**Background**

Car body shops strip rust and old paint from steel panels with open abrasive discs. The user often needs one hand for the panel or a lamp. We want a pistol-grip air sander that one hand can hold, start and steer, and that runs from the shop's compressed-air line.

**Goals**

- It holds at least 4,000 rpm while pushed with 20 N, 40 mm from the disc's centre.
- On 6.3 bar it never turns faster than the disc's rating of 13,300 rpm.
- It uses at most 400 L/min of free air.
- It runs only while a finger holds its control, with at most 25 N at the control's middle.
- The speed can be turned down on the tool within half a turn, and the setting stays.
- The exhaust is muffled and leaves away from the disc and the gripping fingers.
- The user changes the disc with common hand tools.
- It runs 800 hours before its first overhaul.
- Factory cost is under 45 euros without the disc.

**Constraints**

- Volume: 20,000 a year.
- Disc: bought, type 27 with depressed centre, 115 mm across, 22.23 mm bore, 15 mm of abrasive web.
- Spindle thread: 7/16-20 UNF, for accessories that shops already own.
- Hose nipple: G1/4.
- Supply: 6.3 bar, oiled by the user. Steel and paint dust all round.
- Mass with disc: at most 1.3 kg.
- Size with disc: at most 205 mm long and 165 mm high.
- Being stalled at full pressure under a 50 N push, 40 mm off centre, does no damage.
- The maker builds workshop tools and has its own foundry and machine shop. Slides in its casting dies draw only at right angles to each other. Assembly is by hand.

## Design

### What disc and compressor ask of the motor

With a friction coefficient of about 0.5, a 20 N push at 40 mm needs 20 × 0.5 × 0.04 = 0.4 Nm. At 4,000 rpm that is 168 W. The 50 N push gives 1 Nm of drag; I size the drive for 1.3 Nm. At 13,300 rpm the rim of a 115 mm disc runs at 80 m/s, so overspeed is the main danger.

### Motor over the disc, handle to the side

| Choice | Option | Result |
|---|---|---|
| Motor's place | **Upright on the disc's axis, direct drive** | 182 mm long, no gears |
| | In the handle, with bevel gears | 57.5 + 24.5 + 57 (motor) + 88 (valves and inlet) = 227 mm, over 205; the grip grows from 27 to 49 mm wide |
| Speed limit | **Fixed throat in the air feed** | one drilled hole; also caps air use |
| | Governor | holds speed better under load, but adds moving parts and cost |
| Frame | **Head and handle in one casting** | no joints in the air passages |
| | Head bolted to handle | a feed passage and two exhaust ducts to seal at the joint |

The 45 euro aim decides against gears and governor. The handle rises 13 degrees, which gives the fingers more room above the work. At 25 degrees its end would stand about 167 mm high, over the limit.

### Keeping a vane motor below the disc's rating

Four vanes run in a 32 mm bore, 2 mm off the axis of a 27.9 mm rotor. Four chambers of about 90 mm² by 34 mm displace about 12 cm³ a turn. I estimate 215 W and 0.46 Nm at 4,500 rpm, and 0.95 Nm at stall.

All the air passes a 2.3 mm hole in the rear plate, 4.15 mm². Its ideal sonic flow at 7.3 bar absolute is 0.0404 × 730,000 × 4.15e-6 / √293 = 7.2 g/s, or about 360 L/min. The throttle leaves 14 mm² round its stem, so this hole governs. I estimate 11,400 rpm running free, and 13,200 with the lowest losses. A wider hole would give more power and less margin.

### Gaps of hundredths

Rotor and bore clear each other by 0.05 mm along one line, which seals inlet from exhaust. The housing's 40 mm bore centres cylinder and front plate, and its 39.2 mm step centres the rear plate. Their rims are 0.02 mm smaller.

Each end of the rotor has 0.03 mm. The lengths of five pieces scatter by more than that, so a shim is picked for each motor in steps of 0.01 mm.

Air in the rear gap pushes the rotor down, by an estimated 96 N at stall. Two nested wave washers under the floating 626 bearing pull it up with 200 N, so the 6001 below keeps no end play. Grooves in both plates vent the rooms behind the bearings to the exhaust.

### Spindle and disc clamping

The holder is tightened to 15 Nm against the 6001's inner ring: 15 / (0.2 × 0.0111) = 6.8 kN. The spindle's 9.3 mm relief then carries 99 MPa. Tilt (50 × 40) and drag (25 × 64) add at most 3,600 Nmm, or 46 MPa. With all 15 Nm as twist, 95 MPa, the equivalent stress is √(145² + 3 × 95²) = 219 MPa; quenched and tempered 42CrMo4 yields at 650 or more. Tripled for the relief's notch, the bending is 138 MPa, below the 350 or so that this steel endures in fatigue.

The rotor turns clockwise seen from above, so drag tightens the right-hand threads. The nut has a 19 mm hexagon. A rod or 5 mm hex key in the holder's 6 mm side holes holds it meanwhile.

### One finger against line pressure

The throttle's O-ring seats at about 5.6 mm diameter: 0.63 × 24.6 = 15.5 N. The spring adds 4 N, and both forces close the valve. The stem stands 23 mm from the trigger's pivot and the finger about 26 mm, so the pull is 19.5 × 23 / 26 = 17 N. A 9 degree swing lifts the valve 2.5 mm.

The regulator is a spool with a side port, open to shut in 94 degrees. A cross pin in its slot stops the turn and holds the spool in. O-ring friction keeps the setting.

### Exhaust out of the handle's end

Two ducts pass the valves on either side, 49 mm² together at their narrowest. They end in a room behind a felt silencer and a slotted deflector.

### Pieces and processes

| Piece | Material | Process | What it asks |
|---|---|---|---|
| Housing | aluminium A356 | gravity die cast with a sand core, machined, polished, laser engraved | parting in the plane of symmetry, draft, 1 mm stock in the motor bore |
| Front plate, rear plate, collar | steel C45 | turned, faces ground; plates also milled and drilled | round-ended grooves |
| Cylinder | 42CrMo4 | turned, bored, milled, hardened, ground | stock for grinding on bore and outside |
| Rotor | 42CrMo4 | turned, sawn, broached, induction hardened, ground | slots as wide as a 2 mm saw |
| Vanes | phenolic laminate | milled | one thickness |
| Lock ring, holder, nut, regulator, inlet bushing | steel 11SMnPb30 | turned, then milled or drilled, blackened | thread reliefs, chamfers |
| Valve bushing; stem | brass C360; stainless 303 | turned | O-ring grooves |
| Valve spring | stainless 304 | coiled | closed ends |
| Trigger | PA6-GF30 | injection moulded | even walls, draft |
| Silencer | felt | die cut | one thickness |
| Deflector | steel DC01 | stamped, blackened | holes wider than its 1 mm thickness |

At 20,000 a year the casting die, mould and stamping tool pay. The motor bore and the handle are 13 degrees off square, so slides cannot draw both. One sand core forms the motor's room, the feed passage and the ducts. Iron weighs 2.7 times as much as aluminium: replacing only 90 g would use up the mass left to spare.

Bought parts are the 6001 and 626 bearings, wave washers, shim, retaining ring, spring pins, six O-rings, set screw, inlet screen and disc.

### Motor first, then valves

1. Press the 6001 and the key pin into the front plate. Check the force of the washer pair, then put O-ring, washers and 626 on the rear plate, and pins in the cylinder.
2. Gauge the parts and pick the shim. Slide collar and shim on the rotor, press on the front plate, then add vanes, cylinder, rear plate and retaining ring.
3. Slide the motor into the housing, tighten the lock ring and check that the rotor spins.
4. Insert the valve and its locking screw, then trigger and pin.
5. Add silencer, deflector and inlet bushing, then regulator and pin.
6. Fit holder, disc and nut.

### Check against the brief

| Target | Verdict |
|---|---|
| 4,000 rpm at 20 N | to be tested; estimate 4,500 rpm at 23 N with the 2.3 mm throat, to be worked out anew for the smaller one |
| At most 13,300 rpm | not shown; estimate 11,400, at worst 13,200 with a hole of exactly 2.3 mm; needs a smaller throat, then a test |
| 400 L/min | met; 360 even without losses |
| Runs only while held, 25 N | met; 17 N at the middle |
| Speed setting | 94 degrees, met; that it stays is to be tested |
| Exhaust | leaves at the handle's end, met; noise to be tested |
| Disc change | met; 19 mm socket and a rod or hex key |
| 800 hours | to be tested; the 626 is estimated at 1,000 or more, vane wear is unknown |
| 45 euros | not costed; pieces, bought parts and assembly must be added up before release; direct drive, drilled throat and one-piece housing serve it |
| 20,000 a year | tooling chosen for it; capacity to be tested |
| Disc, spindle and hose fits | met; 22.15 mm pilot, 7/16-20, G1/4 |
| Oiled air, dust | NBR rings stand mineral oil; dust at the 6001's seal and the trigger is to be tested |
| 1.3 kg | met; 1.15 kg |
| 205 × 165 mm | met; 182 × 147 mm |
| Stall under 50 N | spindle stresses are low; whole tool to be tested |

The speed margin is thin at worst, and the common 10,000 rpm discs, which fit just as well, could burst on this tool. The head's front is therefore engraved "ONLY DISCS 13300 RPM OR MORE"; nothing but this marking keeps the slower discs off. That hazard stays open: the buyer must be asked whether a marking is enough, or whether the throat must hold the tool below 10,000 rpm. A hole only 0.02 mm wider can add 1.7% to the 13,200 rpm, which passes 13,300. The throat, 2.3 mm in the model, must therefore be made smaller and given a limit before release, and a free run on 6.3 bar must confirm it.

Weak spots still to be settled:

- With every size at its worst limit the rotor touches the cylinder. Close limits make that rare but cost inspection, and every motor is spun after clamping. The 0.05 mm gap or the limits must change before release, so that the worst sizes clear too.
- An end gap can shrink to 0.015 mm; how much of that a warm rotor takes up must be worked out.
- Weak wave washers could close the front gap at stall, so each pair's force must be checked against the 96 N thrust before it is fitted.
- Markets with 1/4 NPT nipples need another inlet bushing.

design.py (build123d, millimetres) builds the pieces and their assembly, and ends with product, the parts list, where each made piece names the folder of its shop programs. Its other words: bodies: what moves as one, the first standing still; joins: how the copies of a body hold; joints: a tree, each at 0 in the pose drawn; holds_by: the pair that keeps a setting, or hand, or load; flexible: thin and springy; stops: copies that meet at the end of a range; followers: pushed along until they touch; springs: their two ends; order: each copy with the way it comes from, and how far; show: about six seconds of the product at work; yearly: how many are made in a year; spec: the ratings, loads, sizes and flows of such a product; tolerances: datums, sizes and fits that matter, by piece. Part 1 of 2:

FILE: design.py
"""Pistol-grip air sander: a four-vane motor drives a 115 mm stripping disc directly.

Air runs from the inlet up to the regulator, along the handle to the throttle, and into the cylinder through a throat in the
rear plate, which limits the speed. It leaves by the cylinder's slots, two ducts in the handle, the silencer and the deflector.
The rotor turns clockwise as seen from above, so the work's drag tightens holder and nut.
"""
import random
from functools import cache
from math import cos, radians, sin, sqrt

from build123d import *


# Profiles are (radius, z) points; a third number is the radius of an arc that ends at that point.

# Disc, standard 115 x 22.23 with a depressed centre (type 27), for 80 m/s
DISC_D, DISC_BORE, WEB_H, WEB_HOLE, BACKING_D, BACKING_T = 115, 22.23, 15, 50, 90, 2
HUB_D, HUB_TOP_D, HUB_H = 45, 36, 5
HUB_Z = WEB_H + HUB_H

# Disc nut, with a hexagon for a 19 mm socket
HEX_FLATS, HEX_D = 19, 21  # also on the inlet bushing
NUT_D, NUT_HEX_H, NUT_SEAT_Z, NUT_L, PILOT_D = 32, 6, 9, 15, 22.15
NUT_PROFILE = [(HEX_FLATS / 2, 0), (HEX_D / 2, 0.6), (HEX_D / 2, NUT_HEX_H), (NUT_D / 2 - 0.5, NUT_HEX_H), (NUT_D / 2, NUT_HEX_H + 0.5), (NUT_D / 2, NUT_SEAT_Z),
               (PILOT_D / 2, NUT_SEAT_Z), (PILOT_D / 2, NUT_L - 1), (PILOT_D / 2 - 1, NUT_L)]

# Motor stack; its bore steps down at the rear plate, so that the plate's O-ring passes no port
MOTOR_D, REAR_BORE, STACK_PLAY, MOTOR_Z, EDGE = 40, 39.2, 0.02, 65, 0.3
STACK_D, REAR_D = MOTOR_D - STACK_PLAY, REAR_BORE - STACK_PLAY
FRONT_T, CYLINDER_H, REAR_T = 11, 34, 12
CYLINDER_Z = MOTOR_Z + FRONT_T
MOTOR_MIDDLE, REAR_Z = CYLINDER_Z + CYLINDER_H / 2, CYLINDER_Z + CYLINDER_H
FLOOR_Z = REAR_Z + REAR_T
MOTOR_SEAL_ID, MOTOR_GROOVE_D, MOTOR_SEAL_Z = 36, 36.8, 2.4  # parts feed from exhaust; the plate's clamped back shuts the feed's other side

# Bearings. Two nested wave washers under the floating 626 pull the rotor up with 200 N, twice the air's down thrust at stall, so the 6001 has no end play
FRONT_BEARING, REAR_BEARING = (12, 28, 8, 17.1), (6, 19, 6, 10.2)  # 6001 and 626: bore, outside, width, inner ring
FRONT_SEAT_D, REAR_SEAT_D = FRONT_BEARING[1] - 0.01, REAR_BEARING[1] + 0.01  # K7 and H7
FRONT_JOURNAL_R, REAR_JOURNAL_R = (FRONT_BEARING[0] + 0.005) / 2, (REAR_BEARING[0] + 0.005) / 2  # k5
FRONT_RELIEF_D, RELIEF_H, FRONT_HOLE, REAR_HOLE = 23, 0.5, 16.1, 9.5
WAVE_D, WAVE_BORE, WAVE_T, WAVES, WAVE_FREE, WAVE_FITTED = 18.6, 14, 0.4, 3, 1.7, 1.6  # free height of one, fitted height of the pair
BLEED_W, BLEED_H, BLEED_ENDS = 2.5, 1.5, [(10, -40), (15.5, 0)]  # radius, angle: vents the room behind the 6001's seal to the exhaust
REAR_BLEED_ENDS, REAR_BLEED_ARC = [(4.5, -60), BLEED_ENDS[1]], 15  # vents the room under the 626 likewise; it ends in an arc too long for a vane to cover
DOME_BLEED, DOME_BLEED_D = (11.5, -6), 2  # a hole in that groove vents the dome

# ISO 8752 spring pins, drawn as driven and without their slit
PIN_D, DOWEL_D, DOWEL_HOLE = 2.5, 2, 2.5  # the free end of a 2 mm pin is 2.4 at most, and slips into the 2.5 hole
DOWEL_Y, DOWEL_L, DOWEL_OUT, DOWEL_HOLE_DEPTH, DOWEL_DEPTH = -16.4, 8, 2.5, 6.2, 3.6
DOWEL_HOLES = [((0, DOWEL_Y, z), (0, 0, way), DOWEL_D, DOWEL_HOLE_DEPTH) for z, way in ((0, 1), (CYLINDER_H, -1))]
KEY_L, KEY_OUT, KEY_Z, KEY_HOLE_DEPTH, KEYWAY_Z = 6, 1.7, 73, 5, 75  # a radial pin in the front plate keys the motor in a notch of the nose

# Cylinder and its ports: 12.3 cm3 a turn, 0.95 Nm at stall on 6.3 bar; the rotor clears the bore by 0.05
CYLINDER_BORE, ECCENTRIC = 32, 2
SPEED_THROAT_D = 2.3  # all the supply passes it: 260 L/min, 215 W at 4,500 rpm, and about 11,400 rpm free, which keeps within the disc's 13,300
PORT_R, PORT_ANGLE, PORT_DEPTH, NOTCH_D, NOTCH_R, NOTCH_H = 16.3, 200, 6, 16, 9.8, 6  # the notch is open from 37 to 95 degrees past the sealing line
FEED_GROOVE_D, FEED_GROOVE_Z, FEED_GROOVE_W = 30, 4.4, 5.8
KICK_R, KICK_W, KICK_H, KICK_ANGLE, KICK_ARC = 7, 2, 1, 230, 130  # leads air under the vanes through their working stroke
VENT_X, VENT_W, VENT_PITCH, VENT_FLAT_X, VENT_FLAT_H, CORNER_R = 10.5, 3, 9, 17.5, 26, 0.5

# Rotor, vanes, collar and shim
ROTOR_D, END_GAP, SHOULDER_D = 27.9, 0.03, 8.5
SPINDLE_D, SPINDLE_PITCH, SPINDLE_Z, SPINDLE_RELIEF_D = 11.11, 1.27, 14, 9.3  # 7/16-20 UNF
SPINDLE_RELIEF = MOTOR_Z - 2.5, MOTOR_Z + 0.5
SOCKET_FLATS, SOCKET_DEPTH, SOCKET_PILOT, SOCKET_PILOT_DEPTH, CENTRE_D = 5.1, 6.5, 5.2, 10, 6.4  # a 5 mm hex key holds the spindle while the holder is turned
CLIP_GROOVE_D, CLIP_GROOVE_W, CLIP_D, CLIP_T = 5, 0.75, 11, 0.7  # DIN 6799 5
BODY_Z, BODY_TOP, REAR_SEAT_Z, ROTOR_TOP = CYLINDER_Z + END_GAP, REAR_Z - END_GAP, FLOOR_Z - REAR_BEARING[2], FLOOR_Z + 2.5
ROTOR_PROFILE = [(SPINDLE_D / 2 - 1, SPINDLE_Z), (SPINDLE_D / 2, SPINDLE_Z + 1), (SPINDLE_D / 2, SPINDLE_RELIEF[0]), (FRONT_JOURNAL_R - 0.4, SPINDLE_RELIEF[1]),
                 (FRONT_JOURNAL_R, MOTOR_Z + 1), (FRONT_JOURNAL_R, BODY_Z), (ROTOR_D / 2, BODY_Z), (ROTOR_D / 2, BODY_TOP), (SHOULDER_D / 2, BODY_TOP),
                 (SHOULDER_D / 2, REAR_SEAT_Z), (REAR_JOURNAL_R, REAR_SEAT_Z), (REAR_JOURNAL_R, ROTOR_TOP - 0.4), (REAR_JOURNAL_R - 0.4, ROTOR_TOP)]
VANES, VANE_T, VANE_H, VANE_L = 4, 1.9, 10.7, CYLINDER_H - 0.1  # a vane stands 4 out of its slot at most
SLOT_W, SLOT_FLOOR, SAW_D = 2, 3.1, 100
VANE_END_H = VANE_H - SAW_D / 2 + sqrt(SAW_D**2 - VANE_L**2) / 2
VANE_ANGLES = range(0, 360, 360 // VANES)
SHIM_T = 0.3  # picked for each motor in steps of 0.01, with the 6001 pressed in and loaded, so that the two end gaps are alike
COLLAR_D, COLLAR_BORE, COLLAR_H = 16, 12.03, FRONT_T - FRONT_BEARING[2] - SHIM_T + END_GAP

# Disc holder, tightened to 15 Nm against the 6001
HOLDER_D, HOLDER_H, HOLDER_Z = 35, 26.5, HUB_Z + BACKING_T
HOLDER_L = MOTOR_Z - HOLDER_Z
NECK_D, NECK_BORE, NECK_BORE_H, HOLDER_POCKET_D, HOLDER_POCKET_H = 16, 12.5, 10, 25, 16.5
HOLDER_PROFILE = [(HOLDER_D / 2 - 0.5, 0), (HOLDER_D / 2, 0.5), (HOLDER_D / 2, HOLDER_H - 0.8), (HOLDER_D / 2 - 0.8, HOLDER_H),
                  (NECK_D / 2 + 1, HOLDER_H), (NECK_D / 2, HOLDER_H + 1), (NECK_D / 2, HOLDER_L)]
ROD_D, ROD_DEPTH, ROD_Z, ROD_TURN = 6, 10.5, 21.5, -22  # holes for a holding rod or the 5 mm hex key, in solid metal
ROD_HOLES = [((side * HOLDER_D / 2, 0, ROD_Z), (-side, 0, 0), ROD_D, ROD_DEPTH) for side in (1, -1)]

# Lock ring, put on with thread locker; its top stays clear of the head, so that its lip clamps the motor
RING_Z, RING_TOP, RING_R, RING_FLATS, RING_FLAT_TOP, RING_TURN = 50, 78, 25.8, 38, 63, 21
RING_OUTSIDE = [(17.8, RING_Z), (18.4, RING_Z + 0.6), (19.3, 56), (23, 65, 30), (25.3, 74.5, -20), (RING_R, 75.5), (RING_R, RING_TOP - 1), (RING_R - 1, RING_TOP, -1)]
NOSE_D, NOSE_PITCH, NOSE_Z, NOSE_RELIEF_D, RELIEF_W = 45, 1, 70.5, 43.6, 2  # M45 x 1
RING_RELIEF_D, RING_SEAT_D, RING_MOUTH_D, RING_LIP_D, RING_LIP_Z = 45.4, 40.5, 32, 24, MOTOR_Z - 3
RING_INSIDE = [(NOSE_D / 2, RING_TOP), (NOSE_D / 2, NOSE_Z + 1), (RING_RELIEF_D / 2, NOSE_Z + 1), (RING_RELIEF_D / 2, NOSE_Z - 1), (RING_SEAT_D / 2, NOSE_Z - 1),
               (RING_SEAT_D / 2, MOTOR_Z), (RING_LIP_D / 2, MOTOR_Z), (RING_LIP_D / 2, RING_LIP_Z), (RING_MOUTH_D / 2, RING_LIP_Z), (RING_MOUTH_D / 2, RING_Z)]

# Housing: head. Gravity die cast with a sand core, as motor bore and handle are not square to each other
HEAD_R, HEAD_Z, DOME_Z, DOME_R, CROWN_R, BLEND_R = 24.5, 78.5, 116, 15, 34, 7
BADGE_D, BADGE_Z, BADGE_DEPTH = 28, 101, 1.2
PLAQUE_Z, PLAQUE_H, PLAQUE_R, PLAQUE_DEPTH = 101.5, 22, 31, 1.4
MARKING, MARK_SIZE, MARK_PITCH, MARK_DEPTH = ("ONLY DISCS", "13300 RPM", "OR MORE"), 4, 6, 0.3  # discs for 10,000 rpm fit too, and could burst
STOCK, DOME_ROOM_R, DOME_ROOM_Z = 1, 12, 129  # machining stock, and the room cored in the dome

# Housing: handle. Its frame has u along the handle (x), y across and v up (z), with v = 0 on the inlet's axis
HANDLE_ANGLE, HANDLE_Z, BUTT_U = 13, 88, 118
HANDLE = Location((0, 0, HANDLE_Z), (0, -HANDLE_ANGLE, 0))
HANDLE_ROWS = [  # u, lowest v, highest v, half width, fullness
    (8, -5.5, 26, 13.5, 2.6), (20, -6, 26.5, 13.5, 2.6), (32, -7.5, 26.5, 13.5, 2.6), (44, -10.5, 27, 13.5, 2.6),
    (56, -13, 28, 13.5, 2.6), (68, -13, 28.5, 13.5, 2.6), (80, -13, 29, 13.5, 2.6), (90, -13, 28.5, 13.5, 2.6),
    (98, -14, 28, 13.5, 2.6), (104, -16.5, 28, 13.5, 2.6), (109, -20.5, 28.5, 13.5, 2.5), (113, -23.5, 31, 14, 2.3),
    (116, -23.5, 33, 14.5, 2.2), (BUTT_U, -22.5, 32.5, 14, 2.2)]
PANEL_U, PANEL_V, PANEL_L, PANEL_W, PANEL_DEPTH = 96, 11.5, 26, 7, 0.5

# Air passages
PASSAGE_D, RISER_D, RISER_V, RISER_ANGLE, RISER_DEPTH, GALLERY_U = 7, 5.5, -3.8, 27, 47.5, 88
FEED_D, FEED_V, FEED_SLOPE = 5, 6.5, 15  # cored, from the throttle to the rear plate's groove
DUCT_ROWS = [  # a cored exhaust duct on each side of the valves: u, y, v, width, height
    (14, 7.8, 6, 5, 12), (26, 7.8, 6.5, 5, 12), (37, 8.8, 9.5, 3.8, 12.5), (51, 8.8, 9.5, 3.8, 12.5), (60, 8, 6.5, 5, 17),
    (76, 8, 6.5, 5, 17), (86, 8, 9.6, 5, 6), (BUTT_U + 12, 8, 9.6, 5, 6)]

# Silencer and deflector; air has room on both sides of the felt, and the whole exhaust holds back about 0.3 bar
PLENUM_U, FELT_U, FELT_T, DEFLECTOR_U, DEFLECTOR_T = 106, 111, 3, 116, 1
PLENUM_OUTLINE = [(11, 12.8), (11, -2), (5.5, -13)]  # half outlines in y, v
MUFFLER_OUTLINE = [(11.5, 12.8), (11.5, -2), (4.8, -17.8)]
SEAT_OUTLINE = [(12.2, 13), (12.2, -2), (5.2, -19.2)]
DEFLECTOR_OUTLINE = [(12, 12.8), (12, -2), (5.1, -19)]
BUTT_POCKETS = [("deflector seat", SEAT_OUTLINE, DEFLECTOR_U), ("silencer seat", MUFFLER_OUTLINE, FELT_U), ("exhaust plenum", PLENUM_OUTLINE, PLENUM_U)]
OUTLINE_R, DEFLECTOR_HOLE, CORNER_HOLE, CORNER_Y, CORNER_V, LOUVRE_W = 3, 18.3, 3.5, 8.6, 9.3, 2.4
LOUVRES = [(-12, 12), (-16, 7.5)]  # v, length

# Inlet bushing; it goes in with thread sealant, its step holds the felt and its flange the deflector. An open spanner fits from below, clear of the knob
INLET_END_U, INLET_HEAD_U, INLET_HEX_L = 126, DEFLECTOR_U + DEFLECTOR_T, 7.5
INLET_NECK_D, INLET_STEP_D, INLET_THREAD, INLET_PITCH, INLET_SHANK, INLET_RELIEF_D, INLET_BORE = 16, 18, 14, 1, 14, 12.4, 8  # M14 x 1
HOSE_D, HOSE_PITCH, HOSE_DEPTH, HOSE_DRILL, HOSE_DRILL_DEPTH = 13.16, 1.337, 16, 11.8, 18  # G1/4 (ISO 228): the nipple seals on the face and doesn't wedge the thin wall
SCREEN_D, SCREEN_SEAT_D, SCREEN_T, SCREEN_DEPTH = 10.5, 10.4, 0.5, 19
INLET_U, INLET_TAP_DEPTH, INLET_DRILL_DEPTH = PLENUM_U - INLET_SHANK, INLET_SHANK + 2, INLET_SHANK + 5
INLET_L, INLET_HEAD_Z, INLET_STEP_Z = INLET_END_U - INLET_U, INLET_HEAD_U - INLET_U, FELT_U + FELT_T - INLET_U
INLET_PROFILE = [(INLET_THREAD / 2 - 0.8, 0), (INLET_THREAD / 2, 0.8), (INLET_THREAD / 2, INLET_SHANK), (INLET_NECK_D / 2, INLET_SHANK), (INLET_NECK_D / 2, INLET_STEP_Z),
                 (INLET_STEP_D / 2, INLET_STEP_Z), (INLET_STEP_D / 2, INLET_HEAD_Z), (HEX_D / 2, INLET_HEAD_Z), (HEX_D / 2, INLET_L - 0.6), (HEX_FLATS / 2, INLET_L)]

# Regulator, with a diamond knurl rolled into its knob
KNURL_TEETH, KNURL_ROWS, KNURL_PITCH, DIAMOND_W, DIAMOND_L, KNURL_DEPTH = 20, 7, 1.25, 1.6, 2, 0.25
REG_V, KNOB_D, KNOB_L, REG_PIN_U, REG_PIN_OFFSET, REG_PIN_L = 19, 12.5, 12, 102, 3.5, 24
REG_OPEN, REG_SHUT, REG_SLOT_W, REG_SLOT_R = -2, 92, 2.7, REG_PIN_OFFSET - PIN_D / 2 - 0.15
SEAL_BORE, SEAL_ID, SEAL_CORD, SEAL_GROOVE_D, SEAL_GROOVE_W = 9, 6.5, 1.5, 6.6, 2  # O-ring seat of regulator and throttle
REG_MOUTH_D, REG_STEP_U, REG_FLOOR_U, SPOOL_U, LEAD_IN = 10, 98, 57, 59, 0.4  # each O-ring enters its bore over a 30 degree lead-in
SPOOL_D, SPOOL_NECK_D, SPOOL_NECK_Z, REG_PORT_Z, REG_SEAL_Z, REG_HOLE_D, REG_HOLE_DEPTH = 8.95, 9.85, 40, 10, 34, 5, 15
REG_PORT = (SPOOL_D / 2, 0, REG_PORT_Z), (-1, 0, 0), 4.5, 6
KNOB_Z = BUTT_U + 0.5 - SPOOL_U
REG_L = KNOB_Z + KNOB_L
REG_PROFILE = [(SPOOL_D / 2 - 0.4, 0), (SPOOL_D / 2, 0.8), (SPOOL_D / 2, SPOOL_NECK_Z - 0.5), (SPOOL_NECK_D / 2, SPOOL_NECK_Z), (SPOOL_NECK_D / 2, KNOB_Z),
               (KNOB_D / 2 - 0.5, KNOB_Z), (KNOB_D / 2, KNOB_Z + 0.5), (KNOB_D / 2, REG_L - 1), (KNOB_D / 2 - 1, REG_L)]

# Throttle bore and bushing; the bore steps down, so that no O-ring passes a cross hole
VALVE_U, VALVE_V, VALVE_TOP_V, VALVE_CBORE, VALVE_BORE, VALVE_STEP_Z = 44, -4, 24, 12, 10, 13.4
BUSH_L, BUSH_COLLAR_T, BUSH_PLAY, BUSH_WAIST_D, BUSH_WAIST = 18, 4, 0.06, 7.2, (7.7, 13.5)
BUSH_COLLAR_D = VALVE_CBORE - BUSH_PLAY
OUTER_SEAL_Z, OUTER_SEAL_ID, OUTER_GROOVE_D, INNER_SEAL_Z = 5.8, 7.5, 7.6, 15.5
STEM_BORE, THROAT_D, THROAT_DEPTH, SEAT, BUSH_PORT_D, BUSH_PORT_Z = 4, 5, 11.2, 0.6, 3.5, 10.5
GRUB_D, GRUB_PITCH, GRUB_L, GRUB_KEY, DOG_D, DOG_L = 3, 0.5, 6, 1.5, 2, 1.5  # ISO 4028 M3 x 6 with a nylon patch that locks it, tight or not; from the far side; with it out, the valve pulls out by its stem
GRUB_Z, GRUB_GROOVE_D, GRUB_GROOVE_W, GRUB_MOUTH_Y = 2, 10, 2.1, 13
BUSH_PROFILE = [(BUSH_COLLAR_D / 2, 0), (BUSH_COLLAR_D / 2, BUSH_COLLAR_T), ((VALVE_BORE - BUSH_PLAY) / 2, BUSH_COLLAR_T),
                ((VALVE_BORE - BUSH_PLAY) / 2, BUSH_PORT_Z), ((SEAL_BORE - BUSH_PLAY) / 2, BUSH_PORT_Z), ((SEAL_BORE - BUSH_PLAY) / 2, BUSH_L - 0.4), (SEAL_BORE / 2 - 0.3, BUSH_L)]
BUSH_GROOVES = [  # name, diameter, from, to
    ("inner O-ring groove", SEAL_GROOVE_D, INNER_SEAL_Z - SEAL_GROOVE_W / 2, INNER_SEAL_Z + SEAL_GROOVE_W / 2),
    ("waist", BUSH_WAIST_D, *BUSH_WAIST),
    ("outer O-ring groove", OUTER_GROOVE_D, OUTER_SEAL_Z - SEAL_GROOVE_W / 2, OUTER_SEAL_Z + SEAL_GROOVE_W / 2),
    ("groove for the set screw", GRUB_GROOVE_D, GRUB_Z - GRUB_GROOVE_W / 2, GRUB_Z + GRUB_GROOVE_W / 2)]
BUSH_PORTS = (BUSH_WAIST_D / 2, 0, BUSH_PORT_Z), (-1, 0, 0), BUSH_PORT_D, BUSH_WAIST_D + 2

# Throttle stem and spring; the lip under the throttle ring stands past the ring's middle and nearly fills the throat
STEM_D, STEM_TRAVEL, STEM_GUIDE_L, STEM_WAIST_D = 3.95, 2.5, 7.3, 2.6
STEM_SEAL_Z, STEM_SEAL_ID, STEM_SEAL_CORD, STEM_GROOVE_D, STEM_GROOVE_W = 5.2, 2.2, 1, 2.4, 1.5
POPPET_D, POPPET_T, POPPET_SEAL_ID, POPPET_NECK_D, POPPET_LIP_D, POPPET_LIP_T, SPIGOT_D, SPIGOT_H = 7, 1.5, 3, 3.1, 4.8, 0.7, 4.8, 2
POPPET_Z = STEM_TRAVEL + BUSH_L
NECK_Z, POPPET_FACE = POPPET_Z - SEAL_CORD / 2, POPPET_Z + SEAL_CORD / 2
STEM_L = POPPET_FACE + POPPET_T + SPIGOT_H
STEM_PROFILE = [(STEM_D / 2 - 0.6, 0), (STEM_D / 2, 0.6), (STEM_D / 2, NECK_Z - 2), (POPPET_LIP_D / 2, NECK_Z - 2), (POPPET_LIP_D / 2, POPPET_FACE),
                (POPPET_D / 2, POPPET_FACE), (POPPET_D / 2, STEM_L)]
STEM_GROOVES = [
    ("O-ring groove", STEM_GROOVE_D, STEM_SEAL_Z - STEM_GROOVE_W / 2, STEM_SEAL_Z + STEM_GROOVE_W / 2),
    ("waist", STEM_WAIST_D, STEM_GUIDE_L, NECK_Z - POPPET_LIP_T),
    ("neck for the throttle ring", POPPET_NECK_D, NECK_Z, POPPET_FACE),
    ("spring spigot", SPIGOT_D, STEM_L - SPIGOT_H, STEM_L)]
SPRING_D, SPRING_WIRE, SPRING_COILS, SPRING_FREE = 6.5, 0.55, 3.5, 11.5
SPRING_V = VALVE_V - STEM_TRAVEL + STEM_L - SPIGOT_H

# Trigger, in u, v; at rest its tail lies on the slot's floor and its back 0.8 clear of the stem, so that the valve always seats
PIVOT_U, PIVOT_V, PIVOT_L, PIVOT_HOLE, TRIGGER_SWING = 67, -8.5, 16, 2.7, 9
SHOE_W, TRIGGER_T, TRIGGER_SLOT_W, TRIGGER_SLOT_END, TRIGGER_FLOOR_V = 9.5, 4.7, 5, 75.5, -3.5

SHOE_FACE = [(32, -27.5), (41, -22.5), (51.5, -26)]
SHOE_BACK = [(54.5, -22.5), (42, -18.5), (31, -23.5)]

TRIGGER_WEB = [(39.5, -8.25), (54, -6), (67, -5), (71.5, TRIGGER_FLOOR_V), (73.5, TRIGGER_FLOOR_V), (73.5, -8), (69, -12),  # its nose swings within the throttle's wide mouth
               (63.5, -14), (53, -22), (44, -20.5), (39.5, -20.5)]
WEB_RECESS, WEB_RECESS_DEPTH = [(44, -10), (62, -8), (62, -12.5), (53.5, -19), (44, -17)], 1.1  # on both sides

ALONG_U, ACROSS = Rot(0, 90, 0), Rot(-90, 0, 0)  # lay a piece's z along or across the handle
UPRIGHT = (Align.CENTER, Align.CENTER, Align.MIN)
VALVE = HANDLE * Pos(VALVE_U, 0, VALVE_V)
STEM = VALVE * Pos(0, 0, -STEM_TRAVEL)
REGULATOR = HANDLE * Pos(SPOOL_U, 0, REG_V) * ALONG_U
INLET = HANDLE * Pos(INLET_U, 0, 0) * ALONG_U
KEYWAY = Pos(-(MOTOR_D + NOSE_D) / 4, 0, KEYWAY_Z) * Rot(0, -HANDLE_ANGLE, 0)
KEY_HOLE = (-STACK_D / 2, 0, KEY_Z - MOTOR_Z), (1, 0, 0), DOWEL_D, KEY_HOLE_DEPTH


def polar(r, angle):
    return r * cos(radians(angle)), r * sin(radians(angle))


def turned(*profile):
    """A solid of revolution about z."""
    with BuildPart() as part:
        with BuildSketch(Plane.XZ):
            with BuildLine():
                for start, end in zip(profile, profile[1:] + profile[:1]):
                    RadiusArc(start[:2], end[:2], end[2]) if end[2:] else Line(start[:2], end)
            make_face()
        revolve(axis=Axis.Z)
    return part.part


def drilled(at, along, d, depth):
    """A drilled hole; depth runs to the drill's point."""
    return Plane(at, z_dir=along) * turned((0, 0), (d / 2, 0), (d / 2, depth - 0.3 * d), (0, depth))


def groove(d, start, end):
    """A turned groove down to diameter d."""
    return turned((d / 2, start), (d + 5, start), (d + 5, end), (d / 2, end))


def lead_in(d, z):
    """The 30 degree mouth of an O-ring's bore that runs toward +z."""
    return [(d / 2 + LEAD_IN, z), (d / 2, z + LEAD_IN * sqrt(3))]


def hex_waste(z, height):
    """What is milled off to leave the hexagon."""
    with BuildPart() as part:
        with BuildSketch(Plane.XY.offset(z)):
            Circle(HEX_D)
            RegularPolygon(HEX_FLATS / 2, 6, major_radius=False, mode=Mode.SUBTRACT)
        extrude(amount=height)
    return part.part


def in_handle(at, along, d, depth):
    """A hole given in the handle's frame, as the housing has it."""
    place = Plane(HANDLE * Plane(at, z_dir=along).location)
    return tuple(place.origin), tuple(place.z_dir), d, depth


def slant(angle):
    """Toward the head, rising by angle from the handle's axis."""
    return Vector(-cos(radians(angle)), 0, sin(radians(angle)))


def housing_holes():
    """Mouth, direction, diameter and depth of each hole that is drilled in the jig."""
    return [
        in_handle((PLENUM_U, 0, RISER_V), slant(RISER_ANGLE), RISER_D, RISER_DEPTH),  # inlet to regulator
        in_handle((REG_PIN_U, -14, REG_V - REG_PIN_OFFSET), (0, 1, 0), PIN_D, 29),
        in_handle((PIVOT_U, -11, PIVOT_V), (0, 1, 0), PIN_D, 23),
        in_handle((VALVE_U, GRUB_MOUTH_Y, VALVE_V + GRUB_Z), (0, -1, 0), GRUB_D, 11)]  # tapped for the set screw


def handle_section(u, low, high, half, fullness):
    points = []
    for angle in range(0, 360, 15):
        c, s = polar(1, angle)
        k = (abs(c) ** fullness + abs(s) ** fullness) ** (-1 / fullness)
        points.append(Vector(u, half * k * c, (low + high) / 2 + (high - low) / 2 * k * s))
    return Wire([Edge.make_spline(points, periodic=True, parameters=list(range(25)))])


def handle(inset=0):
    return HANDLE * Solid.make_loft([handle_section(u, low + inset, high - inset, half - inset, n) for u, low, high, half, n in HANDLE_ROWS])


def both_sides(half):
    return [*half[::-1], *[(-y, v) for y, v in half]]


def muffler_outline(half):
    with BuildSketch() as sketch:
        Polygon(*both_sides(half), align=None)
        fillet(sketch.vertices(), OUTLINE_R)
    return sketch.sketch


@cache
def housing_outside():
    """Head, nose and handle as the two die halves form them."""
    with BuildPart() as part:
        with BuildSketch(Plane.YZ):
            with BuildLine():
                nose_r = NOSE_D / 2 + STOCK
                side = Polyline((0, NOSE_Z - 3), (16, NOSE_Z - 3), (nose_r, NOSE_Z - STOCK), (nose_r, HEAD_Z - STOCK), (HEAD_R, HEAD_Z), (HEAD_R, DOME_Z))
                dome = JernArc(side @ 1, (0, 1), DOME_R, 60)
                crown = JernArc(dome @ 1, dome % 1, CROWN_R, 30)
                Line(crown @ 1, side @ 0)
            make_face()
        revolve(axis=Axis.Z)
        add(handle())
        fillet(part.edges(Select.NEW), BLEND_R)
        # Recess for the disc marking on the front: a flatter arc that runs out at both sides
        low, high = PLAQUE_Z - PLAQUE_H / 2, PLAQUE_Z + PLAQUE_H / 2
        ring = turned((PLAQUE_R, low), (PLAQUE_R + 3, low - 3), (PLAQUE_R + 3, high + 3), (PLAQUE_R, high))
        add((Pos(PLAQUE_R - HEAD_R + PLAQUE_DEPTH, 0) * ring).split(Plane.YZ, Keep.BOTTOM), mode=Mode.SUBTRACT)
        # Round label recess and oblong panel on each side
        badge_floor, panel_floor = Solid.make_cylinder(HEAD_R - BADGE_DEPTH, DOME_Z + 10), handle(PANEL_DEPTH)
        for side in (1, -1):
            badge = Plane((0, 0, BADGE_Z), z_dir=(0, side, 0)) * turned((0, 16), (BADGE_D / 2 - 1.5, 16), (BADGE_D / 2 + 0.5, 26), (0, 26))
            add(badge - badge_floor, mode=Mode.SUBTRACT)
            with BuildSketch(HANDLE * Plane((PANEL_U, side * 16, PANEL_V), x_dir=(0, 0, 1), z_dir=(0, -side, 0)).location):
                SlotOverall(PANEL_L, PANEL_W)
            add(extrude(amount=7, taper=8, mode=Mode.PRIVATE) - panel_floor, mode=Mode.SUBTRACT)
    return part.part


@cache
def sand_core():  # motor bore, feed passage and exhaust ducts, with prints at the nose and the handle's end
    r = REAR_BORE / 2 - STOCK
    with BuildPart() as part:
        for u, y, v, width, height in DUCT_ROWS:
            with BuildSketch(HANDLE * Plane.YZ.offset(u).location), Locations((y, v)):
                SlotOverall(height, width, rotation=90)
        loft(ruled=True)
        mirror(about=Plane.XZ)
        with BuildSketch(Plane.XZ):
            with BuildLine():
                Polyline((0, DOME_ROOM_Z), (0, NOSE_Z - 30), (r, NOSE_Z - 30), (r, FLOOR_Z - STOCK), (DOME_ROOM_R, FLOOR_Z - STOCK), (DOME_ROOM_R, DOME_ROOM_Z), close=True)
            make_face()
            fillet(vertices().group_by(Axis.Y)[-1].sort_by(Axis.X)[-1], 7)
            fillet(vertices().group_by(Axis.X)[-1].sort_by(Axis.Y)[-1], 1)
        revolve(axis=Axis.Z)
        with BuildLine():
            ends = (r - 1.5, 0, REAR_Z + FEED_GROOVE_Z + FEED_GROOVE_W / 2 + 0.5), (HANDLE * Pos(VALVE_U - 2, 0, FEED_V)).position
            path = Spline(*ends, tangents=[-slant(FEED_SLOPE), Plane(HANDLE).x_dir])
        with BuildSketch(path ^ 0):
            Circle(FEED_D / 2)
        sweep()
    return part.part


def handle_core():  # inlet gallery, and a lead for the regulator bore
    with BuildPart() as part:
        for v, tip, tip_d, root_d in ((0, GALLERY_U, 8.5, 11), (REG_V, REG_PIN_U, 6, 7.5)):
            with Locations((tip, 0, v)):
                Cone(tip_d / 2, root_d / 2, BUTT_U + 1 - tip, align=UPRIGHT, rotation=(0, 90, 0))
            fillet(part.edges(Select.LAST).sort_by(Axis.X)[0], 1.5)
    return HANDLE * part.part


def marking():
    """What the laser takes out of the front recess's curved floor."""
    with BuildPart() as part:
        with BuildSketch(Plane((-HEAD_R, 0, PLAQUE_Z), x_dir=(0, -1, 0), z_dir=(-1, 0, 0))):
            for k, line in enumerate(MARKING):
                with Locations((0, (1 - k) * MARK_PITCH)):
                    Text(line, MARK_SIZE)
        extrude(amount=-6)
        with Locations((PLAQUE_R - HEAD_R + PLAQUE_DEPTH, 0, PLAQUE_Z)):
            Cylinder(PLAQUE_R - MARK_DEPTH, 2 * PLAQUE_H, mode=Mode.SUBTRACT)
    return part.part


def make_housing():
    with BuildPart() as part:
        add(housing_outside())
        add([sand_core(), handle_core()], mode=Mode.SUBTRACT)
        # Motor bore, and the threaded nose with its relief and keyway
        bore, nose, relief = MOTOR_D / 2, NOSE_D / 2, NOSE_RELIEF_D / 2
        add(turned((0, 60), (26, 60), (26, HEAD_Z), (relief, HEAD_Z), (relief, HEAD_Z - RELIEF_W), (nose, HEAD_Z - RELIEF_W), (nose, NOSE_Z + 0.7), (nose - 0.7, NOSE_Z),
                   (bore + 0.4, NOSE_Z), (bore, NOSE_Z + 0.4), *lead_in(REAR_BORE, REAR_Z + EDGE), (REAR_BORE / 2, FLOOR_Z), (0, FLOOR_Z)), mode=Mode.SUBTRACT)
        with BuildSketch(KEYWAY):
            Rectangle(8, DOWEL_HOLE)
        extrude(amount=-10, mode=Mode.SUBTRACT)
        for _, outline, u in BUTT_POCKETS:
            with BuildSketch(HANDLE * Plane.YZ.offset(u).location):
                add(muffler_outline(outline))
            extrude(amount=BUTT_U + 1 - u, mode=Mode.SUBTRACT)
        add([drilled(*hole) for hole in housing_holes()], mode=Mode.SUBTRACT)
        with Locations(HANDLE * Pos(PLENUM_U, 0, 0) * ALONG_U):
            Hole(INLET_THREAD / 2, INLET_TAP_DEPTH)
            Hole((INLET_THREAD - INLET_PITCH) / 2, INLET_DRILL_DEPTH)
        # Regulator bore and the passage on to the throttle
        step, floor = BUTT_U - REG_STEP_U, BUTT_U - REG_FLOOR_U
        add(HANDLE * Plane((BUTT_U, 0, REG_V), z_dir=slant(0)).location
            * turned((0, -1), (REG_MOUTH_D / 2, -1), (REG_MOUTH_D / 2, step), *lead_in(SEAL_BORE, step), (SEAL_BORE / 2, floor), (0, floor)), mode=Mode.SUBTRACT)
        add(drilled(*in_handle((BUTT_U, 0, REG_V), slant(0), PASSAGE_D, BUTT_U - VALVE_U)), mode=Mode.SUBTRACT)
        # Throttle bore and trigger slot
        top = VALVE_TOP_V - VALVE_V
        add(VALVE * turned((0, -12), (VALVE_CBORE / 2, -12), (VALVE_CBORE / 2, BUSH_COLLAR_T), *lead_in(VALVE_BORE, BUSH_COLLAR_T), (VALVE_BORE / 2, VALVE_STEP_Z),
                           *lead_in(SEAL_BORE, VALVE_STEP_Z), (SEAL_BORE / 2, top), (0, top)), mode=Mode.SUBTRACT)
        with BuildSketch(HANDLE * Pos(0, 0, TRIGGER_FLOOR_V)):
            SlotCenterPoint(((VALVE_U + TRIGGER_SLOT_END) / 2, 0), (TRIGGER_SLOT_END, 0), TRIGGER_SLOT_W)
        extrude(amount=-16, mode=Mode.SUBTRACT)
        add(marking(), mode=Mode.SUBTRACT)
    return part.part


def make_lock_ring():
    with BuildPart() as part:
        add(turned(*RING_OUTSIDE, *RING_INSIDE))
        with BuildSketch(Plane.XY.offset(RING_Z)):  # four spanner flats
            Circle(30)
            Rectangle(RING_FLATS, RING_FLATS, mode=Mode.SUBTRACT)
        extrude(amount=RING_FLAT_TOP - RING_Z, mode=Mode.SUBTRACT)
    return part.part


def make_front_plate():
    width = FRONT_BEARING[2]
    with BuildPart() as part:
        Cylinder(STACK_D / 2, FRONT_T, align=UPRIGHT)
        chamfer(part.edges().filter_by(GeomType.CIRCLE), EDGE)
        for d, depth in ((FRONT_SEAT_D, width), (FRONT_RELIEF_D, width + RELIEF_H), (FRONT_HOLE, FRONT_T)):
            Hole(d / 2, depth)
        add([drilled((0, DOWEL_Y, FRONT_T), (0, 0, -1), DOWEL_HOLE, DOWEL_DEPTH), drilled(*KEY_HOLE)], mode=Mode.SUBTRACT)
        inner, outer = (Vector(polar(*end)) for end in BLEED_ENDS)
        with Locations(inner):
            Hole(BLEED_W / 2)
        with BuildSketch(Plane.XY.offset(FRONT_T)):
            SlotCenterPoint((inner + outer) / 2, outer, BLEED_W)
        extrude(amount=-BLEED_H, mode=Mode.SUBTRACT)
    return part.part


def make_rear_plate():
    with BuildPart() as part:
        Cylinder(REAR_D / 2, REAR_T, align=UPRIGHT)
        chamfer(part.edges().filter_by(GeomType.CIRCLE), EDGE)
        add(groove(FEED_GROOVE_D, FEED_GROOVE_Z, FEED_GROOVE_Z + FEED_GROOVE_W), mode=Mode.SUBTRACT)
        add(groove(MOTOR_GROOVE_D, MOTOR_SEAL_Z - SEAL_GROOVE_W / 2, MOTOR_SEAL_Z + SEAL_GROOVE_W / 2), mode=Mode.SUBTRACT)
        with Locations((0, 0, REAR_T)):
            CounterBoreHole(REAR_HOLE / 2, REAR_SEAT_D / 2, REAR_BEARING[2] + WAVE_FITTED)
        port, kick = Vector(polar(PORT_R, PORT_ANGLE)), Vector(polar(KICK_R, KICK_ANGLE))
        add([drilled(port, (0, 0, 1), SPEED_THROAT_D, PORT_DEPTH), drilled((0, DOWEL_Y, 0), (0, 0, 1), DOWEL_HOLE, DOWEL_DEPTH)], mode=Mode.SUBTRACT)
        with BuildSketch():
            SlotArc(CenterArc((0, 0), KICK_R, KICK_ANGLE, -KICK_ARC, mode=Mode.PRIVATE), KICK_W)
            SlotCenterPoint((port + kick) / 2, port, KICK_W)
        extrude(amount=KICK_H, mode=Mode.SUBTRACT)
        inner, outer = (Vector(polar(*end)) for end in REAR_BLEED_ENDS)
        with BuildSketch():
            SlotCenterPoint((inner + outer) / 2, outer, BLEED_W)
            SlotArc(CenterArc((0, 0), *REAR_BLEED_ENDS[1], REAR_BLEED_ARC, mode=Mode.PRIVATE), BLEED_W)
        extrude(amount=BLEED_H, mode=Mode.SUBTRACT)
        with Locations(polar(*DOME_BLEED)):
            Hole(DOME_BLEED_D / 2)
    return part.part


def make_cylinder():
    with BuildPart() as part:
        Cylinder(STACK_D / 2, CYLINDER_H, align=UPRIGHT)
        chamfer(part.edges().filter_by(GeomType.CIRCLE), EDGE)
        with Locations((0, ECCENTRIC)):
            Hole(CYLINDER_BORE / 2, CYLINDER_H)
        with Locations((*polar(NOTCH_R, PORT_ANGLE), CYLINDER_H)):  # inlet notch
            Hole(NOTCH_D / 2, NOTCH_H)
        add([drilled(*hole) for hole in DOWEL_HOLES], mode=Mode.SUBTRACT)
        with BuildSketch(Plane.XZ):  # exhaust slots, and a flat that gathers their air
            with Locations((VENT_X, CYLINDER_H / 2)), GridLocations(0, VENT_PITCH, 1, 3):
                RectangleRounded(MOTOR_D, VENT_W, CORNER_R, align=(Align.MIN, Align.CENTER))
            with Locations((VENT_FLAT_X, CYLINDER_H / 2)):
                RectangleRounded(MOTOR_D, VENT_FLAT_H, CORNER_R, align=(Align.MIN, Align.CENTER))
        extrude(amount=MOTOR_D, both=True, mode=Mode.SUBTRACT)
    return part.part


def make_rotor():
    with BuildPart() as part:
        add(turned((0, SPINDLE_Z + CENTRE_D / 2 * sqrt(3)), (CENTRE_D / 2, SPINDLE_Z), *ROTOR_PROFILE, (0, ROTOR_TOP)))
        add(drilled((0, 0, SPINDLE_Z), (0, 0, 1), SOCKET_PILOT, SOCKET_PILOT_DEPTH), mode=Mode.SUBTRACT)
        with BuildSketch(Plane.XY.offset(SPINDLE_Z)):
            RegularPolygon(SOCKET_FLATS / 2, 6, major_radius=False)
        extrude(amount=SOCKET_DEPTH, mode=Mode.SUBTRACT)
        add(groove(SPINDLE_RELIEF_D, *SPINDLE_RELIEF), mode=Mode.SUBTRACT)
        add(groove(CLIP_GROOVE_D, FLOOR_Z, FLOOR_Z + CLIP_GROOVE_W), mode=Mode.SUBTRACT)
        with Locations((0, 0, MOTOR_MIDDLE)), PolarLocations(SLOT_FLOOR + SAW_D / 2, VANES):  # sawn vane slots
            Cylinder(SAW_D / 2, SLOT_W, rotation=(90, 0, 0), mode=Mode.SUBTRACT)
    return part.part


def make_vane():
    with BuildPart() as part:
        with BuildSketch():
            with BuildLine():
                Polyline((-VANE_END_H, -VANE_L / 2), (0, -VANE_L / 2), (0, VANE_L / 2), (-VANE_END_H, VANE_L / 2))
                ThreePointArc((-VANE_END_H, VANE_L / 2), (-VANE_H, 0), (-VANE_END_H, -VANE_L / 2))
            make_face()
        extrude(amount=VANE_T / 2, both=True)
    return part.part

def vane_tip(angle):
    """How far from the rotor's axis a vane at this angle meets the cylinder."""
    across, along = polar(ECCENTRIC, angle)
    return along + sqrt((CYLINDER_BORE / 2) ** 2 - (abs(across) + VANE_T / 2) ** 2) - 0.01


def make_sleeve(outside, bore, length):
    with BuildPart() as part:
        Cylinder(outside / 2, length, align=UPRIGHT)
        Hole(bore / 2)
    return part.part


def make_collar():
    return make_sleeve(COLLAR_D, COLLAR_BORE, COLLAR_H)


def make_shim():
    return make_sleeve(COLLAR_D, COLLAR_BORE, SHIM_T)

def make_holder():
    with BuildPart() as part:
        add(turned((0, 0), *HOLDER_PROFILE, (0, HOLDER_L)))
        Hole(SPINDLE_D / 2, HOLDER_L)
        Hole(HOLDER_POCKET_D / 2, HOLDER_POCKET_H)
        with Locations((0, 0, HOLDER_L)):
            Hole(NECK_BORE / 2, NECK_BORE_H)
        add([drilled(*hole) for hole in ROD_HOLES], mode=Mode.SUBTRACT)
    return part.part


def make_backing():
    """The disc's backing with its raised hub."""
    under = [(DISC_BORE / 2, HUB_H), (HUB_TOP_D / 2 - 1, HUB_H), (HUB_D / 2 - 1, 0), (BACKING_D / 2, 0)]
    over = [(BACKING_D / 2, BACKING_T), (HUB_D / 2, BACKING_T), (HUB_TOP_D / 2, HUB_H + BACKING_T), (DISC_BORE / 2, HUB_H + BACKING_T)]
    return turned(*under, *over)


def make_disc_nut():
    with BuildPart() as part:
        add(turned((0, 0), *NUT_PROFILE, (0, NUT_L)))
        Hole(SPINDLE_D / 2)
        add(hex_waste(0, NUT_HEX_H), mode=Mode.SUBTRACT)
    return part.part


def make_web():
    """Open abrasive web: ragged layers, with pores in the rim that shows."""
    dice, insets = random.Random(1), (2.5, 0.5, 0, 1, 3.5)
    layer_h = WEB_H / len(insets)
    with BuildPart() as part:
        for k, inset in enumerate(insets):
            with BuildSketch(Plane.XY.offset(k * layer_h)):
                Polygon(*[polar(DISC_D / 2 - inset - n % 2 * dice.uniform(0.4, 2), 3 * n + k) for n in range(120)], align=None)
            extrude(amount=layer_h, clean=False)
        pore = Solid.extrude(Face(Wire.make_polygon([polar(1.3, a) for a in (0, 120, 240)])), (0, 0, -2.5))
        add([Pos(*polar(46.6 + 2.3 * (n % 3) + dice.uniform(-0.5, 0.5), 1.6 * n + dice.uniform(-0.8, 0.8)), WEB_H) * Rot(0, 0, dice.uniform(0, 120)) * pore for n in range(225)], mode=Mode.SUBTRACT)
        Hole(WEB_HOLE / 2)
    return part.part


def make_trigger():
    with BuildPart() as part:
        with BuildSketch(Plane.XZ):
            with BuildLine():
                ThreePointArc(*SHOE_FACE)
                ThreePointArc(*SHOE_BACK)
                Line(SHOE_FACE[-1], SHOE_BACK[0])
                Line(SHOE_BACK[-1], SHOE_FACE[0])
            make_face()
            fillet(vertices(), 1)
        extrude(amount=SHOE_W / 2, both=True, taper=1)
        with BuildSketch(Plane.XZ):
            Polygon(*TRIGGER_WEB[::-1], align=None)
            with Locations((PIVOT_U, PIVOT_V)):
                Circle(PIVOT_HOLE / 2, mode=Mode.SUBTRACT)
        extrude(amount=TRIGGER_T / 2, both=True)
        with BuildSketch(Plane.XZ.offset(TRIGGER_T / 2), Plane.XZ.offset(WEB_RECESS_DEPTH - TRIGGER_T / 2)):
            Polygon(*WEB_RECESS[::-1], align=None)
            fillet(vertices(), 1)
        extrude(amount=-WEB_RECESS_DEPTH, mode=Mode.SUBTRACT)
    return part.part


def make_valve_bushing():
    with BuildPart() as part:
        add(turned((STEM_BORE / 2, 0), *BUSH_PROFILE, (THROAT_D / 2 + SEAT, BUSH_L), (STEM_BORE / 2, BUSH_L - SEAT - (THROAT_D - STEM_BORE) / 2)))
        add([groove(*sizes) for _, *sizes in BUSH_GROOVES], mode=Mode.SUBTRACT)
        add([drilled((0, 0, BUSH_L), (0, 0, -1), THROAT_D, THROAT_DEPTH), drilled(*BUSH_PORTS)], mode=Mode.SUBTRACT)
    return part.part


def make_valve_stem():
    with BuildPart() as part:
        add(turned((0, 0), *STEM_PROFILE, (0, STEM_L)))
        add([groove(*sizes) for _, *sizes in STEM_GROOVES], mode=Mode.SUBTRACT)
    return part.part


def make_regulator():
    with BuildPart() as part:
        add(turned((0, 0), *REG_PROFILE, (0, REG_L)))
        add(groove(SEAL_GROOVE_D, REG_SEAL_Z - SEAL_GROOVE_W / 2, REG_SEAL_Z + SEAL_GROOVE_W / 2), mode=Mode.SUBTRACT)
        add(drilled((0, 0, 0), (0, 0, 1), REG_HOLE_D, REG_HOLE_DEPTH), mode=Mode.SUBTRACT)
        add(drilled(*REG_PORT), mode=Mode.SUBTRACT)
        with BuildSketch(Plane.XY.offset(REG_PIN_U - SPOOL_U)):  # the pin lies in this slot, whose two flats end the quarter turn
            Circle(SPOOL_D)
            with Locations((REG_SLOT_R, REG_SLOT_R)):
                RectangleRounded(20, 20, REG_SLOT_R, align=Align.MAX, mode=Mode.SUBTRACT)
        extrude(amount=REG_SLOT_W / 2, both=True, mode=Mode.SUBTRACT)
        diamond = Wire.make_polygon([(KNOB_D / 2, y * DIAMOND_W / 2, z * DIAMOND_L / 2) for y, z in ((1, 0), (0, 1), (-1, 0), (0, -1))])
        dent = Solid.make_loft([diamond, Vertex(KNOB_D / 2 - KNURL_DEPTH, 0, 0)], ruled=True)
        add([Pos(0, 0, KNOB_Z + DIAMOND_L + row * KNURL_PITCH) * Rot(0, 0, (k + row / 2) * 360 / KNURL_TEETH) * dent
             for row in range(KNURL_ROWS) for k in range(KNURL_TEETH)], mode=Mode.SUBTRACT)
    return part.part


def make_inlet():
    with BuildPart() as part:
        add(turned((0, 0), *INLET_PROFILE, (0, INLET_L)))
        add(groove(INLET_RELIEF_D, INLET_SHANK - RELIEF_W, INLET_SHANK), mode=Mode.SUBTRACT)
        with Locations((0, 0, INLET_L)):
            for d, depth in ((HOSE_D, HOSE_DEPTH), (HOSE_DRILL, HOSE_DRILL_DEPTH), (SCREEN_SEAT_D, SCREEN_DEPTH), (INLET_BORE, INLET_L)):
                Hole(d / 2, depth)
        add(hex_waste(INLET_L, -INLET_HEX_L), mode=Mode.SUBTRACT)
    return part.part


def make_screen():  # the mesh is drawn coarse
    with BuildPart() as part:
        with BuildSketch():
            Circle(SCREEN_D / 2)
            with GridLocations(1.3, 1.3, 5, 5):
                Rectangle(1.1, 1.1, mode=Mode.SUBTRACT)
        extrude(amount=SCREEN_T)
    return part.part


def make_silencer():
    with BuildPart() as part:
        with BuildSketch():
            add(muffler_outline(MUFFLER_OUTLINE))
            Circle(INLET_NECK_D / 2, mode=Mode.SUBTRACT)
        extrude(amount=FELT_T)
    return part.part


def make_deflector():
    with BuildPart() as part:
        with BuildSketch():
            add(muffler_outline(DEFLECTOR_OUTLINE))
            Circle(DEFLECTOR_HOLE / 2, mode=Mode.SUBTRACT)
            with Locations((CORNER_Y, CORNER_V), (-CORNER_Y, CORNER_V)):
                Circle(CORNER_HOLE / 2, mode=Mode.SUBTRACT)
            for v, length in LOUVRES:
                with Locations((0, v)):
                    SlotOverall(length, LOUVRE_W, mode=Mode.SUBTRACT)
        extrude(amount=DEFLECTOR_T)
    return part.part


def make_spring():  # drawn as the room that its coils take
    return make_sleeve(SPRING_D, SPRING_D - 2 * SPRING_WIRE, VALVE_TOP_V - SPRING_V)


def make_clip():
    with BuildPart() as part:
        add(make_sleeve(CLIP_D, CLIP_GROOVE_D, CLIP_T))
        Box(CLIP_D, 0.82 * CLIP_GROOVE_D, 2 * CLIP_T, align=(Align.MIN, Align.CENTER, Align.CENTER), mode=Mode.SUBTRACT)
    return part.part


def make_o_ring(bore, cord):
    with BuildPart() as part:
        Torus((bore + cord) / 2, cord / 2)
    return part.part


def make_wave_washer():  # drawn at its free height
    rise = (WAVE_FREE - WAVE_T) / 2
    rims = [Edge.make_spline([Vector(*polar(d / 2, a), rise * (1 - cos(radians(WAVES * a)))) for a in range(0, 360, 10)], periodic=True, parameters=list(range(37)))
            for d in (WAVE_BORE, WAVE_D)]
    return Solid.extrude(Face.make_surface_from_curves(*rims), (0, 0, WAVE_T))


def make_set_screw():
    with BuildPart() as part:
        add(turned((0, 0), (DOG_D / 2, 0), (DOG_D / 2, DOG_L), (GRUB_D / 2, DOG_L + 0.3), (GRUB_D / 2, GRUB_L), (0, GRUB_L)))
        with BuildSketch(Plane.XY.offset(GRUB_L)):
            RegularPolygon(GRUB_KEY / 2, 6, major_radius=False)
        extrude(amount=-2, mode=Mode.SUBTRACT)
    return part.part


def make_pin(d, length):
    return make_sleeve(d, 0.6 * d, length)


def make_inner_ring(bore, outside, width, ring):
    return make_sleeve(ring, bore, width)


def make_outer_ring(bore, outside, width, ring):
    return make_sleeve(outside, ring + 0.6, width)


if __name__ == "__main__":
    vane = make_vane()
    assembly = Compound(children=[
        Location() * make_housing(),  # Housing-1
        Rot(0, 0, RING_TURN) * make_lock_ring(),  # Lock ring-1
        Pos(0, 0, MOTOR_Z) * make_front_plate(),  # Front plate-1
        Pos(0, 0, CYLINDER_Z) * make_cylinder(),  # Cylinder-1
        Pos(0, 0, REAR_Z) * make_rear_plate(),  # Rear plate-1
        Pos(0, 0, REAR_Z + MOTOR_SEAL_Z) * make_o_ring(MOTOR_SEAL_ID, SEAL_CORD),  # Motor O-ring-1
        Pos(0, DOWEL_Y, REAR_Z + DOWEL_OUT - DOWEL_L) * make_pin(DOWEL_D, DOWEL_L),  # Rear locating pin-1
        Pos(0, DOWEL_Y, CYLINDER_Z - DOWEL_OUT) * make_pin(DOWEL_D, DOWEL_L),  # Front locating pin-1
        Pos(-STACK_D / 2 - KEY_OUT, 0, KEY_Z) * ALONG_U * make_pin(DOWEL_D, KEY_L),  # Key pin-1
        Location() * make_rotor(),  # Rotor-1
        *[Rot(0, 0, a) * Pos(vane_tip(a), 0, MOTOR_MIDDLE) * ACROSS * vane for a in VANE_ANGLES],  # Vane
        Pos(0, 0, BODY_Z - COLLAR_H) * make_collar(),  # Rotor collar-1
        Pos(0, 0, MOTOR_Z + FRONT_BEARING[2]) * make_shim(),  # Rotor shim-1
        Pos(0, 0, MOTOR_Z) * make_inner_ring(*FRONT_BEARING),  # Front bearing inner ring-1
        Pos(0, 0, MOTOR_Z) * make_outer_ring(*FRONT_BEARING),  # Front bearing outer ring-1
        Pos(0, 0, REAR_SEAT_Z) * make_inner_ring(*REAR_BEARING),  # Rear bearing inner ring-1
        Pos(0, 0, REAR_SEAT_Z) * make_outer_ring(*REAR_BEARING),  # Rear bearing outer ring-1
        *[Pos(0, 0, REAR_SEAT_Z - WAVE_FITTED + z) * make_wave_washer() for z in (0, WAVE_T)],  # Wave washer
        Pos(0, 0, FLOOR_Z) * make_clip(),  # Retaining ring-1
        Pos(0, 0, HOLDER_Z) * Rot(0, 0, ROD_TURN) * make_holder(),  # Disc holder-1
        Pos(0, 0, WEB_H) * make_backing(),  # Disc backing-1
        Location() * make_web(),  # Disc web-1
        Pos(0, 0, HUB_Z - NUT_SEAT_Z) * make_disc_nut(),  # Disc nut-1
        VALVE * make_valve_bushing(),  # Valve bushing-1
        VALVE * Pos(0, GRUB_GROOVE_D / 2, GRUB_Z) * ACROSS * make_set_screw(),  # Valve screw-1
        VALVE * Pos(0, 0, OUTER_SEAL_Z) * make_o_ring(OUTER_SEAL_ID, SEAL_CORD),  # Outer bushing O-ring-1
        VALVE * Pos(0, 0, INNER_SEAL_Z) * make_o_ring(SEAL_ID, SEAL_CORD),  # Inner bushing O-ring-1
        STEM * make_valve_stem(),  # Valve stem-1
        STEM * Pos(0, 0, POPPET_Z) * make_o_ring(POPPET_SEAL_ID, SEAL_CORD),  # Throttle O-ring-1
        STEM * Pos(0, 0, STEM_SEAL_Z) * make_o_ring(STEM_SEAL_ID, STEM_SEAL_CORD),  # Stem O-ring-1
        HANDLE * Pos(VALVE_U, 0, SPRING_V) * make_spring(),  # Valve spring-1
        HANDLE * make_trigger(),  # Trigger-1
        HANDLE * Pos(PIVOT_U, -PIVOT_L / 2, PIVOT_V) * ACROSS * make_pin(PIN_D, PIVOT_L),  # Trigger pin-1
        REGULATOR * make_regulator(),  # Regulator-1
        REGULATOR * Pos(0, 0, REG_SEAL_Z) * make_o_ring(SEAL_ID, SEAL_CORD),  # Regulator O-ring-1
        HANDLE * Pos(REG_PIN_U, -REG_PIN_L / 2, REG_V - REG_PIN_OFFSET) * ACROSS * make_pin(PIN_D, REG_PIN_L),  # Regulator pin-1
        HANDLE * Plane.YZ.offset(FELT_U).location * make_silencer(),  # Silencer-1
        HANDLE * Plane.YZ.offset(DEFLECTOR_U).location * make_deflector(),  # Exhaust deflector-1
        INLET * make_inlet(),  # Inlet bushing-1
        INLET * Pos(0, 0, INLET_L - SCREEN_DEPTH) * make_screen(),  # Inlet screen-1
    ])


def made(folder, material, finish):
    return {"folder": folder, "material": material, "finish": finish}


def thread(male, d, pitch, start, end):
    return {"male": male, "d": d, "pitch": pitch, "from": list(start), "to": list(end)}

def band(d, z, size, y=0, **more):
    """The limits of a diameter about an upright axis."""
    return {"at": [0, y, z], "d": d, "size": size, **more}


def at(u, v, y=0):
    return list((HANDLE * Pos(u, y, v)).position)


def put(*copies, way=None, travel=30):
    return {"put": list(copies), **({"from": list(way), "travel": travel} if way else {})}


UP, DOWN, SIDE = (0, 0, 1), (0, 0, -1), (0, -1, 0)
U, V = Plane(HANDLE).x_dir, Plane(HANDLE).z_dir
